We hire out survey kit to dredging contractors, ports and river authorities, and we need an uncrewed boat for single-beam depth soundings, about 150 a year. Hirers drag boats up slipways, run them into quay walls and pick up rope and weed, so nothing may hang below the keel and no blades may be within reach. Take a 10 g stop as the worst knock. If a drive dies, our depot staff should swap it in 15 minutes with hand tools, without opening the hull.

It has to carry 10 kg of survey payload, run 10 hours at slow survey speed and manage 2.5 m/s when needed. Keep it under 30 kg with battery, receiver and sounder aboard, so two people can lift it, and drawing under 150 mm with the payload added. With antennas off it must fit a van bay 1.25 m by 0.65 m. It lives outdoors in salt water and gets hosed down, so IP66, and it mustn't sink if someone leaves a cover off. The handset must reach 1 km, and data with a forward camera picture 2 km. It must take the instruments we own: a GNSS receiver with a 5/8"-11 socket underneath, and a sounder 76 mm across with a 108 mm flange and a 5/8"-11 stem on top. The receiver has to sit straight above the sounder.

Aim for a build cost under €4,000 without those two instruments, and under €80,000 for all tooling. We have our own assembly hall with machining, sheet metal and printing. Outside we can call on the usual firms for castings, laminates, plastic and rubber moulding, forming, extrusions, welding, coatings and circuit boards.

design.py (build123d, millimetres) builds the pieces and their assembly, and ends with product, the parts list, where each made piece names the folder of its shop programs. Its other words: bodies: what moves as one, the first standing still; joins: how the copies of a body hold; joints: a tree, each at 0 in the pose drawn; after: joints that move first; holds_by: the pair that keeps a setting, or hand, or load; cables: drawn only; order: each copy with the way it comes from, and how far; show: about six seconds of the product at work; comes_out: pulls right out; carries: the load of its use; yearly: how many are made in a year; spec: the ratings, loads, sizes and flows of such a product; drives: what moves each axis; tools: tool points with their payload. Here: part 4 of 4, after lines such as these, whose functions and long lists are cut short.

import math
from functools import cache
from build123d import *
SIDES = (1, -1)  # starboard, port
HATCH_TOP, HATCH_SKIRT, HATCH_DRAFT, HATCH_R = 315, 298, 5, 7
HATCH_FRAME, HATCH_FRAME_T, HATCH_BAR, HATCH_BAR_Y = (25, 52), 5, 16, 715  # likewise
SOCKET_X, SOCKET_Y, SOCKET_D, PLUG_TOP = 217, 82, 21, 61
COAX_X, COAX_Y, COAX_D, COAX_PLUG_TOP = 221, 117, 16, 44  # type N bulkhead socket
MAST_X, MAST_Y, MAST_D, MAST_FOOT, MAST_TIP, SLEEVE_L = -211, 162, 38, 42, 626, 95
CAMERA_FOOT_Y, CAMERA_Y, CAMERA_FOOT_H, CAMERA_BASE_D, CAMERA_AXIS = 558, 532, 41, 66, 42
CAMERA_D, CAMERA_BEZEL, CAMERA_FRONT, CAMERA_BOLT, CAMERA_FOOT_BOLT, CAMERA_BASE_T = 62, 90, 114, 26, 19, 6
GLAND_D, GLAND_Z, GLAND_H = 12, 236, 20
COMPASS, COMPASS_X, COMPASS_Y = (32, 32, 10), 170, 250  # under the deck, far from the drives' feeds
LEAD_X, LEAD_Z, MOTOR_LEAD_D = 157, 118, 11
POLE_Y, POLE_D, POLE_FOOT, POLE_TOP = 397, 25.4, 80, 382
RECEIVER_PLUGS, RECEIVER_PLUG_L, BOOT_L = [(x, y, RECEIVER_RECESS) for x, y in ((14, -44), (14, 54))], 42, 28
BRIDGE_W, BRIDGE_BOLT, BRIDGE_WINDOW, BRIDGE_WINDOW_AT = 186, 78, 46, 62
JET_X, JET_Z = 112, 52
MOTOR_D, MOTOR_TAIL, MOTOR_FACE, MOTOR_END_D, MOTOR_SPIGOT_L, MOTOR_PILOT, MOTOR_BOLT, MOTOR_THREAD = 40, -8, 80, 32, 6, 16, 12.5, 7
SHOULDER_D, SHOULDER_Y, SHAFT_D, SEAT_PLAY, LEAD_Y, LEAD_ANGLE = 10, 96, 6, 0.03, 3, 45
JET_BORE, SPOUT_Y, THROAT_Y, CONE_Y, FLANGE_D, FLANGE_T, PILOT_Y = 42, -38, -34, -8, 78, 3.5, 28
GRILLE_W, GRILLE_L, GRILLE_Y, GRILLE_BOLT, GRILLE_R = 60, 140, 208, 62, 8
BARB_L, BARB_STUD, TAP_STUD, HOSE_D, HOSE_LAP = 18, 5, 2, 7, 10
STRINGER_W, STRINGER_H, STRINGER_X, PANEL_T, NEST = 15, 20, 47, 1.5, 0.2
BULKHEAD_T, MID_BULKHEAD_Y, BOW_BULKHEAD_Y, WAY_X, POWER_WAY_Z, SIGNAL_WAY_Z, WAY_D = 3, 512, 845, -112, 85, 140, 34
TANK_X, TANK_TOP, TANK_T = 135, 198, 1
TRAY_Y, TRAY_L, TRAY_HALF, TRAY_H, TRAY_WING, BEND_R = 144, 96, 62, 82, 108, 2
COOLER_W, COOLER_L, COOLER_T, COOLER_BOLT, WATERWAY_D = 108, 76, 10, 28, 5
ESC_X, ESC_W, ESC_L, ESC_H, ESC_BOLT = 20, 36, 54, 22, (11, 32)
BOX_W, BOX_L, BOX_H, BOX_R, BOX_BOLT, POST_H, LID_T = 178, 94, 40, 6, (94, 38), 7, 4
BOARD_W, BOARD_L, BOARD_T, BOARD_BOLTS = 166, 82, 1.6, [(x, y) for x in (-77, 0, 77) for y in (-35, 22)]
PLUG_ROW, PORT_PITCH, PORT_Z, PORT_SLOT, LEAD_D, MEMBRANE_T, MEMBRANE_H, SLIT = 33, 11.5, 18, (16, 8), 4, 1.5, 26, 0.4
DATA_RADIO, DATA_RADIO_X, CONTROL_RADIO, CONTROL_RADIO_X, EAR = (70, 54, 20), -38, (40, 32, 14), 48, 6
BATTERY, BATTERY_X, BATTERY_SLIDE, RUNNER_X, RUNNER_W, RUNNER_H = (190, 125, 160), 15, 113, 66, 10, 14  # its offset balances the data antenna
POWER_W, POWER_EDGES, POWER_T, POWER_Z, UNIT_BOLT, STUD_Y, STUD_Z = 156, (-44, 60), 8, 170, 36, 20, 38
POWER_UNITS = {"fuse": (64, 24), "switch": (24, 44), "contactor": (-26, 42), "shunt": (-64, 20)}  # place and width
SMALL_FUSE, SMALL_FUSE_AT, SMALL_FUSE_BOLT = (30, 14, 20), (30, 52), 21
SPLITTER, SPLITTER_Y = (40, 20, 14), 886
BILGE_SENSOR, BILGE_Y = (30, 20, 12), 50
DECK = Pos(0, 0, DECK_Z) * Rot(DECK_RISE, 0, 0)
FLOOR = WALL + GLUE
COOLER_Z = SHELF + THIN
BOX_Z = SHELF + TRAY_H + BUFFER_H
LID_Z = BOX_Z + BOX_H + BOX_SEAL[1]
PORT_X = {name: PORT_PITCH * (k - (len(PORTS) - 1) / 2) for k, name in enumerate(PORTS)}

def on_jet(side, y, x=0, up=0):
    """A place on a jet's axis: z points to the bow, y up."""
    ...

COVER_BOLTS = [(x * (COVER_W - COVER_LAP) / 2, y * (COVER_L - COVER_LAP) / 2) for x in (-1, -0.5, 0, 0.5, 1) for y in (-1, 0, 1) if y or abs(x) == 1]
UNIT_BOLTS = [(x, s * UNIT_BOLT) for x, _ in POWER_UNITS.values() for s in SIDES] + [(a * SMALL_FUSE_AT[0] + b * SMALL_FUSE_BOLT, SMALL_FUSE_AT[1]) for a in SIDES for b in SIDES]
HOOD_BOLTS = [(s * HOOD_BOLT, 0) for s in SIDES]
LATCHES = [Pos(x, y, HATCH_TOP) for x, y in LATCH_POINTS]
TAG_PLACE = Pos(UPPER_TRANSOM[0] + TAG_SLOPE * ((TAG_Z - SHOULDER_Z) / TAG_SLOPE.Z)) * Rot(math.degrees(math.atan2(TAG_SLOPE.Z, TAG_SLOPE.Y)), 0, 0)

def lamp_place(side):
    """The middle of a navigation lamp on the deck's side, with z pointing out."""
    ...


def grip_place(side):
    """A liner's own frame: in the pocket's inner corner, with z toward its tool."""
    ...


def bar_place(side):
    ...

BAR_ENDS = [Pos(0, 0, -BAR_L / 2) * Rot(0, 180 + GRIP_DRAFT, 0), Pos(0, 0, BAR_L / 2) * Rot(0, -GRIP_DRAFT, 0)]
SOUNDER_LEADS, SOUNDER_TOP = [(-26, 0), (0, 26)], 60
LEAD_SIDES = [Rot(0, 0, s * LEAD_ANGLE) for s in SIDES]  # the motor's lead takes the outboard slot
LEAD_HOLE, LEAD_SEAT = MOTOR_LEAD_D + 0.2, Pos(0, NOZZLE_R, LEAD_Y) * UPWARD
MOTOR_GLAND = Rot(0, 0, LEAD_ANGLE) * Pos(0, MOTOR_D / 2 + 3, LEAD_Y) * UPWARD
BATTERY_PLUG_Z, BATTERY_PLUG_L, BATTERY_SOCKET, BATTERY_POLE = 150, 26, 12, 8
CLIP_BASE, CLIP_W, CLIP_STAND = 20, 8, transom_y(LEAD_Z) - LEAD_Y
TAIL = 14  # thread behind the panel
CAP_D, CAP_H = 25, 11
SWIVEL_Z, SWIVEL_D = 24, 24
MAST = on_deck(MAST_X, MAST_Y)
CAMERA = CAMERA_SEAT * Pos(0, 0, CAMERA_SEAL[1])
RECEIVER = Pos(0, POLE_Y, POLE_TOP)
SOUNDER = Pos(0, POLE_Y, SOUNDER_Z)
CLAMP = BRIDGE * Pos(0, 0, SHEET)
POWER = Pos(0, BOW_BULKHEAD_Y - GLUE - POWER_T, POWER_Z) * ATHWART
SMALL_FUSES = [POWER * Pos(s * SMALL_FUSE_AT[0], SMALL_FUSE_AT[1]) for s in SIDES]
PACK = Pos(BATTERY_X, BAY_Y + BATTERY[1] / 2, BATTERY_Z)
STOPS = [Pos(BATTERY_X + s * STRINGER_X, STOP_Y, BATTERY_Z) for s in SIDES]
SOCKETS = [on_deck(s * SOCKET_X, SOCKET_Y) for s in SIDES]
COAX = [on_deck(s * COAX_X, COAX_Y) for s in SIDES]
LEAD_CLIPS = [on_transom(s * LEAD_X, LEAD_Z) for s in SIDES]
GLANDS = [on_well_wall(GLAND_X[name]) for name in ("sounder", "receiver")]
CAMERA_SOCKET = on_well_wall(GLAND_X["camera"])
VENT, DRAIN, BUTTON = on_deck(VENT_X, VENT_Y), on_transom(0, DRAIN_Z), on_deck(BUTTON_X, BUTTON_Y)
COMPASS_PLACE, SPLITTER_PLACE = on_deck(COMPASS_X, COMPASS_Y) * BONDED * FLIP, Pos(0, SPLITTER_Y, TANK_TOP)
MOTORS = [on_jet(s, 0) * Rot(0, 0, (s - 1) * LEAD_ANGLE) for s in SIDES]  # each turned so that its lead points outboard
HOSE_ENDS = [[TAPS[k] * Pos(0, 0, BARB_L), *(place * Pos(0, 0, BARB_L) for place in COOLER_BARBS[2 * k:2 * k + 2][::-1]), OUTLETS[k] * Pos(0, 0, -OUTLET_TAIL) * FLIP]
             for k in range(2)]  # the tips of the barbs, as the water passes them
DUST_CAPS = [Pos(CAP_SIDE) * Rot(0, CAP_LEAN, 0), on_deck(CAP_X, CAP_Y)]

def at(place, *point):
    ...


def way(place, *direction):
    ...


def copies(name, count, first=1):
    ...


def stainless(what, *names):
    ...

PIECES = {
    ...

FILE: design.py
    **stainless("ISO7380 M3x8", "Motor screw, nylon patch", "Housing screw, nylon patch"), **stainless("ISO7380 M4x8", "Box screw", "Hood screw"), **stainless("ISO7380 M4x10", "Power unit screw, thread lock"),
    **stainless("ISO7380 M4x12", "Transom screw, nylon patch", "Lid screw", "Foot screw", "Well plate screw", "Upright screw"),
    **stainless("ISO7380 M4x16", "Cover screw"), **stainless("ISO4762 M5x12", "Battery tray screw"), **stainless("ISO7380 M5x16", "Saddle screw"),
    **stainless("ISO10642 M3x8", "Grille screw, nylon patch"), **stainless("ISO10642 M5x12", "Fairing screw"),
    **stainless("ISO10511 M4", "Buffer nut"), **stainless("ISO7040 M5", "Impeller nut", "U-bolt nut"), **stainless("ISO2338 2x12", "Drive pin"),
}

IMPELLERS, JETS = ["Right impeller-1", "Left impeller-1"], ["starboard", "port"]
LATCH_NAMES = [f"latch {k + 1}" for k in range(len(LATCHES))]


def of_jet(k, name, count=1):
    return copies(name, count, k * count + 1)


def shaft_line(k):
    return [IMPELLERS[k], *(c for name in ("Motor rotor", "Impeller nut", "Drive pin") for c in of_jet(k, name))]


def joined(how, host, *others):
    return [[other, host, how] for other in others]


JOINS = [
    *joined("glue", "Seam adhesive-1", "Hull-1", "Deck-1"),
    *joined("glue", "Hull-1", "Aft sole-1", "Fore sole-1", "Mid bulkhead-1", "Bow bulkhead-1", "Tank foam-1", "Instrument tube-1", *copies("Tank wall", 2), *copies("Aft stringer", 2),
            *copies("Fore stringer", 2), *copies("Intake duct", 2), *copies("Transom collar", 2), *copies("Lead clip", 2), "Stern guard-1"),
    *joined("glue", "Deck-1", "Rub rail-1", "Starboard handhold-1", "Port handhold-1", "Transom plate-1", "Starboard lamp-1", "Port lamp-1", "Hatch gasket-1", "Ledge ring-1", "Cover frame-1",
            "Well collar-1", "Backing block-1", "Camera foot-1", "Compass-1", *copies("Corner doubler", 2)),
    *joined("glue", "Aft sole-1", "Keel ring-1", "Bilge sensor-1"),
    *joined("glue", "Keel adhesive-1", "Instrument tube-1", "Keel ring-1"), *joined("glue", "Collar adhesive-1", "Instrument tube-1", "Well collar-1"),
    *joined("glue", "Well collar-1", *copies("Well sleeve nut", 4)), *joined("glue", "Backing block-1", *copies("Upright sleeve nut", 4)), *joined("tie", "Pole-1", "Pole tie-1"),
    *joined("glue", "Hatch-1", "Hatch frame-1", *copies("Latch housing", len(LATCHES))), *joined("glue", "Pole-1", "Pole socket-1", "Pole stud-1"),
    *joined("glue", "Mid bulkhead-1", "Battery keeper-1", *copies("Side float", 2), *copies("Tank wall", 2)), *joined("glue", "Bow bulkhead-1", "Power plate-1", *copies("Tank wall", 2)),
    *joined("glue", "Tank foam-1", "Mid bulkhead-1", "Bow bulkhead-1", "Lamp splitter-1", *copies("Tank wall", 2)), *joined("glue", "Control box-1", "Cable membrane-1"),
    # Every insert is knurled and sunk in hot
    *joined("press", "Cover frame-1", *copies("Cover insert", len(COVER_BOLTS))),
    *joined("press", "Control box-1", *copies("Board insert", len(BOARD_BOLTS)), *copies("Lid insert", 4)), *joined("press", "Box lid-1", *copies("Radio insert", 4)),
    *joined("press", "Camera foot-1", *copies("Foot insert", 2), *copies("Camera insert", 3)), *joined("press", "Power plate-1", *copies("Power insert", len(UNIT_BOLTS + HOOD_BOLTS))),
    *joined("press", "Battery-1", "Battery plug-1"),  # it is pushed in by hand and held by its own catch
    *joined("tie", "Battery-1", *copies("Battery strap", 2)), *joined("tie", "Mid bulkhead-1", *copies("Battery strap", 2)),  # they close by hook and loop
    ["Pole cap-1", "Pole-1", "clamp"], ["U-bolt-1", "Data antenna-1", "clamp"],
    *(join for k in range(2) for join in (
        *joined("glue", f"Handle bar-{k + 1}", *of_jet(k, "Handle plug", 2)),
        *joined("press", f"Intake duct-{k + 1}", of_jet(k, "Grille insert", 2)[0]),
        *joined("glue", f"Intake duct-{k + 1}", *of_jet(k, "Intake lip")), *joined("press", f"Intake lip-{k + 1}", of_jet(k, "Grille insert", 2)[1]),
        *joined("glue", f"Jet tunnel-{k + 1}", *of_jet(k, "Intake duct"), *of_jet(k, "Transom collar"), *of_jet(k, "Tap barb")),
        *joined("glue", f"Nozzle-{k + 1}", *of_jet(k, "Blanking plug"), *of_jet(k, "Slot shutter", 2)), *joined("glue", f"Transom collar-{k + 1}", *of_jet(k, "Transom sleeve nut", 2)))),
]

UP, DOWN, AHEAD, ASTERN, STARBOARD, PORT = [0, 0, 1], [0, 0, -1], [0, 1, 0], [0, -1, 0], [1, 0, 0], [-1, 0, 0]
DECK_UP, DECK_DOWN = way(DECK, 0, 0, 1), way(DECK, 0, 0, -1)
OUTBOARD, INBOARD, INTO_WELL = way(DRAIN, 0, 0, 1), way(DRAIN, 0, 0, -1), way(CAMERA_SOCKET, 0, 0, 1)


def put(names, direction=None, travel=30):
    names = [names] if isinstance(names, str) else names
    return {"put": names, "from": direction, "travel": travel} if direction else {"put": names}


def group(name, *steps):
    return {"group": name, "steps": list(steps)}


def waterway_steps(k):
    """The sole's notch places the duct; the tunnel, passed in through the transom, lines up duct and collar while their glue is wet."""
    one, side = (lambda name: f"{name}-{k + 1}"), JETS[k]
    return [
        group(f"{side} collar", put(one("Transom collar")), put(of_jet(k, "Transom sleeve nut", 2), INBOARD)),
        group(f"{side} duct", put(one("Intake duct")), put(one("Intake lip"), DOWN), put(of_jet(k, "Grille insert", 2), DOWN)),
        {"put": [f"@{side} collar"], "path": [[40 * v for v in INBOARD], [0, 0, 220]]}, put(f"@{side} duct", UP, 220), put(one("Jet tunnel"), ASTERN, 140), put(one("Tap barb"), UP, 150),
        put(one("Grille"), DOWN), put(of_jet(k, "Grille screw, nylon patch", 2), DOWN)]


def thruster_steps(k):
    one, side = (lambda name: f"{name}-{k + 1}"), JETS[k]
    return [
        group(f"{side} thruster", put([one("Motor stator"), one("Motor rotor")]), put(one("Drive pin"), UP), put(one("Pump housing"), AHEAD, 50),
              put(of_jet(k, "Housing screw, nylon patch", 4), AHEAD, 60), put(one("Pump O-ring"), AHEAD, 15), put(IMPELLERS[k], AHEAD, 40), put(one("Impeller nut"), AHEAD),
              put(one("Nozzle"), ASTERN, 40), put(of_jet(k, "Motor screw, nylon patch", 4), ASTERN, 40), put(of_jet(k, "Slot shutter", 2), AHEAD, 20),
              put(one("Blanking plug"), way(on_jet(SIDES[k], 0) * LEAD_SIDES[1 - k] * LEAD_SEAT, 0, 0, 1), 15)),
        put(f"@{side} thruster", ASTERN, 140), put(of_jet(k, "Transom washer", 2), OUTBOARD, 60), put(of_jet(k, "Transom screw, nylon patch", 2), OUTBOARD, 60)]


def through(name, count, outside, travel=30):
    """Fittings go in from outside, and their nuts from inside."""
    return [put(copies(name, count), outside, travel), put(copies(f"{name} nut", count), [-v for v in outside], travel)]


def handhold_steps(k):
    side, liner = JETS[k], f"{JETS[k].capitalize()} handhold-1"
    fixings = [put(of_jet(k, name, 2)[j], way(bar_place(SIDES[k]) * end, 0, 0, 1)) for j, end in enumerate(BAR_ENDS) for name in ("Handle washer", "Handle screw")]
    return [group(f"{side} bar", put(f"Handle bar-{k + 1}"), *(put(plug, end) for plug, end in zip(of_jet(k, "Handle plug", 2), (ASTERN, AHEAD)))),
            group(f"{side} handhold", put(liner), put(f"@{side} bar", way(grip_place(SIDES[k]), 0, 0, 1), 60), *fixings)]


ORDER = [
    put("Hull-1"),
    put(["Aft sole-1", "Fore sole-1"], UP, 220), *through("Cooling outlet", 2, OUTBOARD), *through("Drain plug", 1, OUTBOARD), put(copies("Lead clip", 2), OUTBOARD),
    *waterway_steps(0), *waterway_steps(1),
    group("power", put("Power plate-1"), put(copies("Power insert", len(UNIT_BOLTS + HOOD_BOLTS)), ASTERN),
          put(["Main fuse-1", "Main switch-1", "Contactor-1", "Current shunt-1", "Control fuse-1", "Precharge fuse-1"], ASTERN), put(copies("Power unit screw, thread lock", len(UNIT_BOLTS)), ASTERN, 90)),
    put([*copies("Aft stringer", 2), *copies("Fore stringer", 2)], UP, 220), put("Battery tray-1", UP, 200), put([*copies("Battery tray screw", 4), *copies("Stop stud, bonded", 2)], UP, 200),
    group("mid bulkhead", put("Mid bulkhead-1"), put(copies("Bulkhead grommet", 2), AHEAD, 15), put("Battery keeper-1", AHEAD)),
    put(["Keel ring-1", "Bilge sensor-1", "Bow bulkhead-1"], UP, 220), put("@mid bulkhead", UP, 240),
    put(["Instrument tube-1", *copies("Side float", 2), *copies("Tank wall", 2)], UP, 220), {"put": ["Keel adhesive-1", "Tank foam-1"], "in_place": "poured"}, put("Lamp splitter-1", UP),
    put("@power", UP, 150), put("Power hood-1", ASTERN, 90), put(copies("Hood screw", 2), ASTERN, 90),
    group("cooler", put("Cooling plate-1"), put(["Plate barb-1", "Plate barb-3"], AHEAD), put(["Plate barb-2", "Plate barb-4"], ASTERN), put(copies("Motor controller", 2), UP), put(copies("Controller screw, thread lock", 4), UP)),
    group("tray", put("Equipment tray-1"), put(copies("Buffer", 4), UP), put(copies("Buffer nut", 4), DOWN)),
    put("@tray", UP, 200), put("@cooler", UP, 200), put(copies("Tray screw", 4), UP, 200),
    *(put(f"Hose clip-{k + 1}", way(end, 0, 0, 1), 12) for k, end in enumerate(HOSE_ENDS[0] + HOSE_ENDS[1])),
    group("lid", put("Box lid-1"), put(copies("Radio insert", 4), UP), put(["Data radio-1", "Control radio-1"], UP), put(copies("Radio screw", 4), UP)),
    group("box", put("Control box-1"), put([*copies("Board insert", 6), *copies("Lid insert", 4)], UP, 50), put("Cable membrane-1", AHEAD), put("Navigation board-1", UP, 50), put(copies("Board screw", 6), UP, 50)),
    put("@box", UP, 120), put(copies("Box screw", 4), UP, 120),
    group("frame", put("Cover frame-1"), put(copies("Cover insert", len(COVER_BOLTS)), DECK_UP)),
    group("well collar", put("Well collar-1"), put(copies("Well sleeve nut", 4), DOWN)), group("backing", put("Backing block-1"), put(copies("Upright sleeve nut", 4), DECK_DOWN)),
    group("foot", put("Camera foot-1"), put(copies("Foot insert", 2), DECK_DOWN), put(copies("Camera insert", 3), DECK_UP)),
    *handhold_steps(0), *handhold_steps(1),
    group("deck", put("Deck-1"), put("@starboard handhold", DOWN, 120), put("@port handhold", DOWN, 120),
          put(copies("Corner doubler", 2), DOWN, 100), put("Ledge ring-1", DOWN, 120), put("Compass-1", DOWN, 100), put("Starboard lamp-1", STARBOARD, 80), put("Port lamp-1", PORT, 80),
          *through("Drive socket", 2, DECK_UP), *through("Antenna socket", 2, DECK_UP), *through("Power button", 1, DECK_UP), *through("Latch receptacle", len(LATCHES), UP),
          *through("Well gland", 2, INTO_WELL), *through("Camera socket", 1, INTO_WELL), *through("Pressure vent", 1, DECK_UP),
          put("@frame", DOWN, 100), put("@well collar", DOWN, 100), put("@backing", DECK_DOWN, 100), put("@foot", DECK_UP), put(copies("Foot screw", 2), DECK_DOWN, 110)),
    {"put": ["Seam adhesive-1", "Collar adhesive-1"], "in_place": "poured"},
    put("@deck", UP, 120),  # it lands on the instrument tube; the hull's hoses and cables are laid before this, and the deck's leads are plugged in after it
    put("Rub rail-1", UP, 200),  # it is wrapped round from the roll
    put("Transom plate-1", way(TAG_PLACE, 0, 0, 1)), put("Stern guard-1", ASTERN), put("Hatch gasket-1", UP),
    put("Box gasket-1", UP, 130), put("@lid", UP, 130), put(copies("Lid screw", 4), UP, 130),
    put("Aft gasket-1", DECK_UP), put(copies("Cover spacer", len(COVER_BOLTS)), DECK_UP), put("Aft cover-1", DECK_UP), put(copies("Cover screw", len(COVER_BOLTS)), DECK_UP),
    *thruster_steps(0), *thruster_steps(1),
    {"put": ["Battery-1"], "path": [[0, BATTERY_SLIDE, 0], [0, 0, 300]]}, {"put": copies("Battery strap", 2), "in_place": "tied"}, put(copies("Battery stop", 2), UP, 300),
    *({"put": [f"Stop wing nut-{k + 1}"], "path": [[0, 0, 10], [-30 * s, 0, 0], [0, 0, 280]]} for k, s in enumerate(SIDES)), {"put": ["Battery plug-1"], "path": [[0, 30, 0], [0, 0, 220]]},
    put("Antenna upright-1", DECK_UP), put(copies("Upright screw", 4), DECK_UP), put("Data antenna-1", PORT, 60), put(["Antenna saddle-1", "U-bolt-1"], PORT, 70),
    put([*copies("Saddle screw", 2), *copies("U-bolt nut", 2)], STARBOARD),
    put(["Control antenna ferrule-1", "Control antenna-1"], DECK_UP), put("Antenna plug-1", DECK_UP),
    *(put([f"{name}-{k + 1}" for name in ("Drive plug", "Plug coupling ring", "Plug gland nut")], DECK_UP) for k in range(2)), put(copies("Dust cap", 2), UP),
    group("pole", put("Pole-1"), put("Pole socket-1", DOWN), put("Pole stud-1", UP)),
    group("sounder", put("Echo sounder-1"), put("Sounder fairing-1", DOWN), put(copies("Fairing screw", 4), DOWN), put("@pole", UP), put(copies("Sounder plug", 2), UP, 15)),
    group("survey set", put("Well plate-1"), put("Pole clamp-1", UP), put(copies("Clamp foot screw, thread lock", 2), DOWN), put("@sounder", DOWN, 230), put("Pole cap-1", AHEAD), put(copies("Pole cap screw", 2), AHEAD, 40)),
    {"put": ["@survey set"], "path": [[0, 0, 240], [0, -10, 100]]}, put(copies("Well plate screw", 4), UP, 120),
    put(["GNSS receiver-1", *copies("Receiver bumper", 3)], UP), put("Receiver whip-1", PORT), *(put([f"Receiver plug-{k + 1}", f"Receiver plug boot-{k + 1}"], DOWN, 15) for k in range(2)),
    put("Stub antenna-1", DOWN, 15), {"put": ["Pole tie-1"], "in_place": "tied"},
    group("hatch", put("Hatch-1"), put("Hatch frame-1", DOWN)), put("@hatch", UP, 40),
    # The latches are bonded into the hatch beforehand, and only their studs turn here
    *(put([f"Latch housing-{k + 1}", f"Latch stud-{k + 1}"], UP, 40) | {"turn": {"at": at(place), "axis": UP, "angle": 90}} for k, place in enumerate(LATCHES)),
    put("Camera gasket-1", DECK_UP), put(["Camera base-1", "Camera-1", "Camera bezel-1"], DECK_UP), put(copies("Camera screw", 3), DECK_UP), put("Camera plug-1", INTO_WELL, 15),
]


def cable(d, finish, *bends):
    """A cable through the corners given, each rounded as widely as its legs allow; a point on a straight keeps the bends away."""
    points = [Vector(p) for p in bends]
    legs = [b - a for a, b in zip(points, points[1:])]
    half_turn = [0, *(math.tan(math.radians(a.get_angle(b)) / 2) for a, b in zip(legs, legs[1:])), 0]
    marks = [(points[0], legs[0])]
    for k in range(1, len(points) - 1):
        if half_turn[k] < 0.001:
            continue
        radius = min(12 * d, *(0.94 * legs[j].length / (half_turn[j] + half_turn[j + 1]) for j in (k - 1, k)))
        marks += [(points[k] + leg.normalized() * (sign * radius * half_turn[k]), leg) for sign, leg in ((-1, legs[k - 1]), (1, legs[k]))]
    marks.append((points[-1], legs[-1]))
    return {"d": d, "finish": finish, "through": [["frame", list(p), list(leg.normalized())] for p, leg in marks]}


def into_box(name, turn_y, aside=0):
    """The last points of a cable that passes the membrane to its socket on the board."""
    x, z = PORT_X[name] + aside, BOX_Z + PORT_Z
    return (x, turn_y, z), (x, TRAY_Y + BOX_L / 2 + MEMBRANE_T, z), (x, TRAY_Y + PLUG_ROW + 2, z)


def on_plate(x, y, z):
    return Vector(at(POWER, x, y, z))


def stud(name, end, x, y, z=STUD_Z - 2):
    """A point by a power unit's upper or lower stud."""
    return on_plate(POWER_UNITS[name][0] + x, end * STUD_Y + y, z)


def lane(x, z, *stations):
    """Points along the port side, through a grommet in the mid bulkhead."""
    return [(WAY_X + x, y, z) for y in stations]


def hose(start, end, out, back, *bends):
    """A hose that is pushed over two barbs, and runs straight from them for the lengths given."""
    return cable(HOSE_D, HOSE, *(at(start, 0, 0, z) for z in (-HOSE_LAP, 0, out)), *bends, *(at(end, 0, 0, z) for z in (back, 0, -HOSE_LAP)))


LEAD, RED, PALE, HOSE = "black rubber", "red rubber", "#d8d4cc rubber", "#9fc4e0 rubber"
ESC_Z, ESC_AFT, ESC_FORE = COOLER_Z + COOLER_T + ESC_H / 2, TRAY_Y - ESC_L / 2, TRAY_Y + ESC_L / 2
RADIO_Z, SPLITTER_Z = LID_Z + LID_T, TANK_TOP + SPLITTER[2] / 2


def side_cables(k):
    s, side = SIDES[k], JETS[k]
    lamp, (radio_x, radio_size) = lamp_place(s), ((CONTROL_RADIO_X, CONTROL_RADIO), (DATA_RADIO_X, DATA_RADIO))[k]
    sma = Vector(radio_x, TRAY_Y - radio_size[1] / 2 - 10, RADIO_Z + radio_size[2] / 2)
    ends, clip, lug, z = HOSE_ENDS[k], LEAD_CLIPS[k], STUD_Z + 3 * s - 1, POWER_WAY_Z + 4 * s
    feeds = [cable(5, colour, stud(unit, -1, 0, -3, lug), stud(unit, -1, 0, -drop + 4 * s, lug), *lane(x, z, 772 + x, 312 - 6 * s), (s * ESC_X + x, 280 - 6 * s - x, z - 8),
                   (s * ESC_X + x, 236, ESC_Z), (s * ESC_X + x, ESC_FORE, ESC_Z)) for colour, unit, drop, x in ((RED, "contactor", 70, 3), (LEAD, "shunt", 56, -3))]
    return [
        *feeds,
        cable(MOTOR_LEAD_D, LEAD, (s * ESC_X, ESC_AFT, ESC_Z + 4), (s * ESC_X, 66, ESC_Z + 4), (s * 50, 70, 180), (s * SOCKET_X, SOCKET_Y + 2, 196), at(SOCKETS[k], 0, 0, -TAIL)),
        cable(MOTOR_LEAD_D, LEAD, at(SOCKETS[k], 0, 0, PLUG_TOP - 2), at(SOCKETS[k], 0, 0, PLUG_TOP + 30), (s * 220, 6, 384), (s * 214, -78, 320), (s * 200, -84, 225),
              at(clip, 0, 28, CLIP_STAND), at(clip, 0, 5, CLIP_STAND), at(clip, 0, -5, CLIP_STAND), (s * LEAD_X, LEAD_Y + 1, JET_Z + LEAD_X - JET_X), at(MOTORS[k] * MOTOR_GLAND)),
        cable(LEAD_D, LEAD, (s * ESC_X, ESC_FORE, ESC_Z + 6), (s * ESC_X, 212, ESC_Z + 6), *into_box(f"{side} drive", 212)),
        cable(LEAD_D, LEAD, at(lamp), at(lamp, 0, 0, -34), (s * 90, SPLITTER_Y, SPLITTER_Z), (s * SPLITTER[0] / 2, SPLITTER_Y, SPLITTER_Z)),
        cable(5, LEAD, at(COAX[k], 0, 0, -TAIL), at(COAX[k], 0, 0, -46), (s * 130, 84, 236), (radio_x, 84, 236), (radio_x, 84, sma.Z), sma),
        hose(ends[0], ends[1], 34, 44, (s * 70, 40, 130)),
        hose(ends[2], ends[3], 44, 30, (s * 112, 244, 44), (s * 128, 200, 112), (s * 128, 96, 150)),
    ]


def from_well(k, name, *bends):
    return cable(LEAD_D, (PALE, LEAD)[k], *bends, *(at(GLANDS[k], 0, 0, z) for z in (56, GLAND_H, -TAIL, -33)), *into_box(name, 222))


PLUG_ENDS = [Vector(at(RECEIVER, x, y, z - RECEIVER_PLUG_L - BOOT_L)) for x, y, z in RECEIVER_PLUGS]
SOUNDER_ENDS = [Vector(at(SOUNDER, x, y, SOUNDER_TOP + RECEIVER_PLUG_L)) for x, y in SOUNDER_LEADS]
POLES = Vector(at(PACK, 0, BATTERY[1] / 2 - BATTERY_SOCKET, BATTERY_PLUG_Z))
CONTROL_IN, CONTROL_OUT, BUS_IN, BUS_OUT = (Vector(at(place, s * x, 0, SMALL_FUSE[2])) for s, place in zip(SIDES, SMALL_FUSES) for x in (-8, 8))
LIFT = Vector(0, -26, 0)  # off a small fuse, under the hood

# Supply rails
#   33.3 V, 36 A at full speed, 42 A rated and 60 A for seconds: battery > 60 A fuse > main switch > contactor > both motor controllers (6 mm2 each); back through the shunt.
#   33.3 V, 0.8 A: main switch > 5 A control fuse > navigation board > 3 A fuse > power button > converters.
#   Precharge, 0.8 A for half a second: board > 47 ohm > 2 A precharge fuse > the contactor's output. The board reads the same wire: it closes the contactor
#   only on a charged bus, and reports a welded one.
#   12 V, 1.7 A from the board's converter: contactor coil and data radio; receiver, sounder, camera and lamps each behind a resettable fuse.
#   5 V, 0.3 A from the 12 V rail: control radio, and 3.3 V for the controller, the inertial unit and the compass.
# Each motor (18 A at full speed, 21 A rated; its controller is set to 30 A at most): its controller > deck socket > plug > the motor's own lead, all 3 x 4 mm2.
# No brakes; the controllers sense the rotors from the windings.
# Inputs of the board: receiver and sounder (RS-232), both radios, compass, shunt, bilge sensor, each controller's temperature. The camera's video goes to the data radio's encoder.
# Outputs: a pulse line to each controller, the lamps, the contactor's coil.
# The stop button is on the handset. It raises the control radio's switch output, which opens a switch of its own in the coil's circuit and drops the contactor
# whatever the autopilot does, until the handset lets go. A lost link leaves that output as it was: the autopilot reads the flag, keeps its jets, and holds station or
# returns home; the data link can still steer or stop it. A watchdog resets a hung autopilot, which drops the contactor too. The radios stay on.
# Each controller's two feeds are twisted, and drawn side by side
# Cooling water, each side: tunnel tap > cooling plate > transom outlet. The motors stand in the jets' water.
CABLES = [
    cable(6, RED, *(POLES + (BATTERY_POLE, y, 0) for y in (0, 40, 70)), (56, 730, 70), stud("fuse", -1, 0, -80), stud("fuse", -1, 0, -3)),
    cable(6, LEAD, *(POLES + (-BATTERY_POLE, y, 0) for y in (0, 40, 70)), (-50, 730, 56), stud("shunt", -1, -12, -94, 34), stud("shunt", 1, -12, -18, 34), stud("shunt", 1, -2, -2, 34)),
    cable(6, RED, stud("fuse", 1, -3, 0), stud("fuse", 1, -19, -6), stud("switch", -1, 21, 6), stud("switch", -1, 3, 0)),
    cable(6, RED, stud("switch", 1, -3, 0), stud("contactor", 1, 3, 0)),
    *side_cables(0), *side_cables(1),
    cable(2, RED, stud("switch", 1, 0, 3, 41), CONTROL_IN + (0, -21, 0), CONTROL_IN),
    cable(2, RED, stud("contactor", -1, 3, 0, 41), stud("contactor", -1, 22, 0, 46), stud("contactor", 1, 22, 18, 46), BUS_IN + LIFT, BUS_IN),
    cable(2, RED, CONTROL_OUT, CONTROL_OUT + LIFT, on_plate(46, 30, 46), on_plate(46, -66, 46), (-60, 772, 108), *lane(1, SIGNAL_WAY_Z, 756, 290), (-80, 262, 146), *into_box("supply", 250, 1)),
    cable(2, LEAD, stud("shunt", -1, 3, 0, 42), stud("shunt", -1, 10, -8, 49), stud("shunt", -1, 10, -42, 49), (-70, 774, 110), *lane(-1, SIGNAL_WAY_Z, 758, 288), (-82, 260, 146), *into_box("supply", 249, -1)),
    cable(2, RED, BUS_OUT, BUS_OUT + LIFT, on_plate(-46, 30, 46), on_plate(-46, -62, 46), (-80, 778, 110), *lane(-8, SIGNAL_WAY_Z - 3, 766, 296), (-90, 280, 124), *into_box("contactor", 266, -3)),
    cable(LEAD_D, LEAD, stud("contactor", -1, -14, -9, 15), stud("contactor", -1, -14, -48, 15), (-112, 818, 104), *lane(-5, SIGNAL_WAY_Z - 7, 780, 304), (-86, 284, 122), *into_box("contactor", 270)),
    cable(LEAD_D, LEAD, stud("shunt", -1, -6, -9, 22), stud("shunt", -1, -6, -54, 22), (-104, 800, 104), *lane(5, SIGNAL_WAY_Z - 7, 770, 316), (-60, 292, 112), (50, 280, 112), *into_box("shunt", 246)),
    cable(LEAD_D, LEAD, (0, SPLITTER_Y - SPLITTER[1] / 2, SPLITTER_Z), (0, 858, SPLITTER_Z), (0, 858, 256), (-112, 836, 256), *lane(0, SIGNAL_WAY_Z + 8, 740, 250), *into_box("lamps", 222)),
    cable(LEAD_D, LEAD, at(COMPASS_PLACE, -COMPASS[0] / 2, 0, COMPASS[2] / 2), at(COMPASS_PLACE, -34, 0, COMPASS[2] / 2), (134, 226, 176), *into_box("compass", 226)),
    cable(LEAD_D, LEAD, (0, BILGE_Y, FLOOR + PANEL_T + BILGE_SENSOR[2]), (0, BILGE_Y, 88), (PORT_X["bilge"], 214, 88), *into_box("bilge", 214)),
    cable(LEAD_D, LEAD, at(BUTTON, 0, 0, -TAIL), at(BUTTON, 0, 0, -60), (140, 234, 212), (128, 234, 174), (-30, 234, 174), *into_box("button", 230)),
    *(cable(LEAD_D, LEAD, (x, TRAY_Y + size[1] / 2, RADIO_Z + size[2] / 2), (x, 209, RADIO_Z + size[2] / 2), *into_box(name, 209))
      for name, size, x in (("data radio", DATA_RADIO, -12), ("control radio", CONTROL_RADIO, 34))),
    cable(LEAD_D, LEAD, at(CAMERA_SOCKET, 0, 0, -TAIL), at(CAMERA_SOCKET, 0, 0, -33), *into_box("camera", 216)),
    cable(LEAD_D, PALE, at(CAMERA, 0, -CAMERA_BASE_D / 2, CAMERA_BASE_T / 2), at(CAMERA, 0, -58, CAMERA_BASE_T / 2), (-40, 452, 250), (-90, 400, 236), at(CAMERA_SOCKET, 0, 0, 80), at(CAMERA_SOCKET, 0, 0, 8 + RECEIVER_PLUG_L)),
    from_well(0, "sounder", SOUNDER_ENDS[0], SOUNDER_ENDS[0] + (0, 0, 20), (-BRIDGE_WINDOW_AT, POLE_Y, 168), (-BRIDGE_WINDOW_AT, POLE_Y, 252), (-58, 340, 256)),
    from_well(1, "receiver", PLUG_ENDS[0], PLUG_ENDS[0] + (0, 0, -26), (16, 346, 240)),
    cable(5, LEAD, PLUG_ENDS[1], PLUG_ENDS[1] + (0, 0, -24), (0, POLE_Y + BRIDGE_WINDOW_AT, 236), (0, POLE_Y + BRIDGE_WINDOW_AT, 168), SOUNDER_ENDS[1] + (0, 0, 20), SOUNDER_ENDS[1]),
    cable(6, LEAD, at(COAX[1], 0, 0, COAX_PLUG_TOP), at(COAX[1], 0, 0, 90), (-240, 140, 425), (-214, 236, 446), (-158, 318, 428), (-196, 262, 300), at(MAST, 0, 0, 13), at(MAST, 0, 0, MAST_FOOT - 6)),
    cable(1.5, LEAD, at(SOCKETS[0], 15, 0, 1.5), (247, 80, 281), at(DUST_CAPS[0], -CAP_D / 2, 0, CAP_H / 2)),
    cable(1.5, LEAD, at(SOCKETS[1], 14, -5, 1.5), at(DUST_CAPS[1], -CAP_D / 2, 0, 3)),
]

RATED, PEAK, RPM = 0.7, 1.0, 8000  # N m at 21 and 30 A
product = {
    "name": "Bathymetric survey boat (uncrewed surface drone with two water jets)",
    "yearly": 150,
    "pieces": PIECES,
    "bodies": {
        "frame": ["Hull-1"],
        **{f"{side} shaft": shaft_line(k) for k, side in enumerate(JETS)},
        "hatch": ["Hatch-1", "Hatch frame-1", *copies("Latch housing", len(LATCHES))],
        **{name: [f"Latch stud-{k + 1}"] for k, name in enumerate(LATCH_NAMES)},
        "camera": ["Camera-1", "Camera bezel-1"]},
    "joins": JOINS,
    "joints": [
        *({"name": f"{side} jet", "type": "hinge", "on": "frame", "moves": f"{side} shaft", "at": at(on_jet(s, MOTOR_FACE)), "axis": AHEAD} for s, side in zip(SIDES, JETS)),
        {"name": "camera pan", "type": "hinge", "on": "frame", "moves": "camera", "at": at(CAMERA, 0, 0, SWIVEL_Z), "axis": DECK_UP, "range": [-90, 90], "holds_by": ["Camera-1", "Camera base-1"]},
        # The hatch has no guide: it is lifted off its coaming and laid aside
        {"name": "hatch", "type": "slide", "on": "frame", "moves": "hatch", "at": [0, HATCH_BAR_Y, HATCH_TOP], "axis": UP, "range": [0, 120], "comes_out": True, "holds_by": "hand",
         "after": {"camera pan": 90, **{name: 90 for name in LATCH_NAMES}}},
        *({"name": name, "type": "hinge", "on": "hatch", "moves": name, "at": at(place), "axis": UP, "range": [0, 90], "holds_by": [f"Latch stud-{k + 1}", f"Latch housing-{k + 1}"]}
          for k, (name, place) in enumerate(zip(LATCH_NAMES, LATCHES)))],
    "drives": [{"joint": f"{side} jet", "by": [f"Motor stator-{k + 1}", f"Motor rotor-{k + 1}"], "rated": RATED, "peak": PEAK, "speed": 6 * RPM, "brake": False} for k, side in enumerate(JETS)],
    "tools": [{"on": "Well plate-1", "at": at(CLAMP, 0, POLE_D / 2 + 10, 0), "payload_kg": 10}],
    "carries": [{"on": ["Well plate-1"], "newtons": 100}],
    "cables": CABLES,
    "order": ORDER,
    "show": [
        {"move": {"starboard jet": 1080, "port jet": -1080, "camera pan": 35}, "seconds": 2, "steady": True},
        {"move": {"starboard jet": 2160, "port jet": -1440, "camera pan": -35}, "seconds": 1.5, "steady": True},
        {"move": {"camera pan": 90, **{name: 90 for name in LATCH_NAMES}}, "seconds": 1},
        {"move": {"hatch": 100}, "seconds": 1}, {"move": {"hatch": 0}, "seconds": 0.7},
        {"move": {"camera pan": 0, **{name: 0 for name in LATCH_NAMES}}, "seconds": 0.8}],
    # Watts: the mean draw at slow survey speed, which gives the ten hours; flat out it takes 1250.
    "spec": {"grams": 21200, "size": [550, 1190, None], "volts": 33.3, "watts": 115, "run_hours": 10, "ip": 66, "use": "outdoor, wet",
             "loads": [*({"on": f"Handle bar-{k + 1}", "newtons": 250, "way": UP} for k in range(2)),
                       *({"on": f"Battery stop-{k + 1}", "newtons": 335, "way": AHEAD, "at": at(place, 0, 0, RUNNER_H + BATTERY[2] / 2)} for k, place in enumerate(STOPS))],
             "flows": [{"of": "water", "bar": 0.5, "in": [s * JET_X, GRILLE_Y, FLOOR + 3], "out": at(on_jet(s, THROAT_Y))} for s in SIDES]},
}
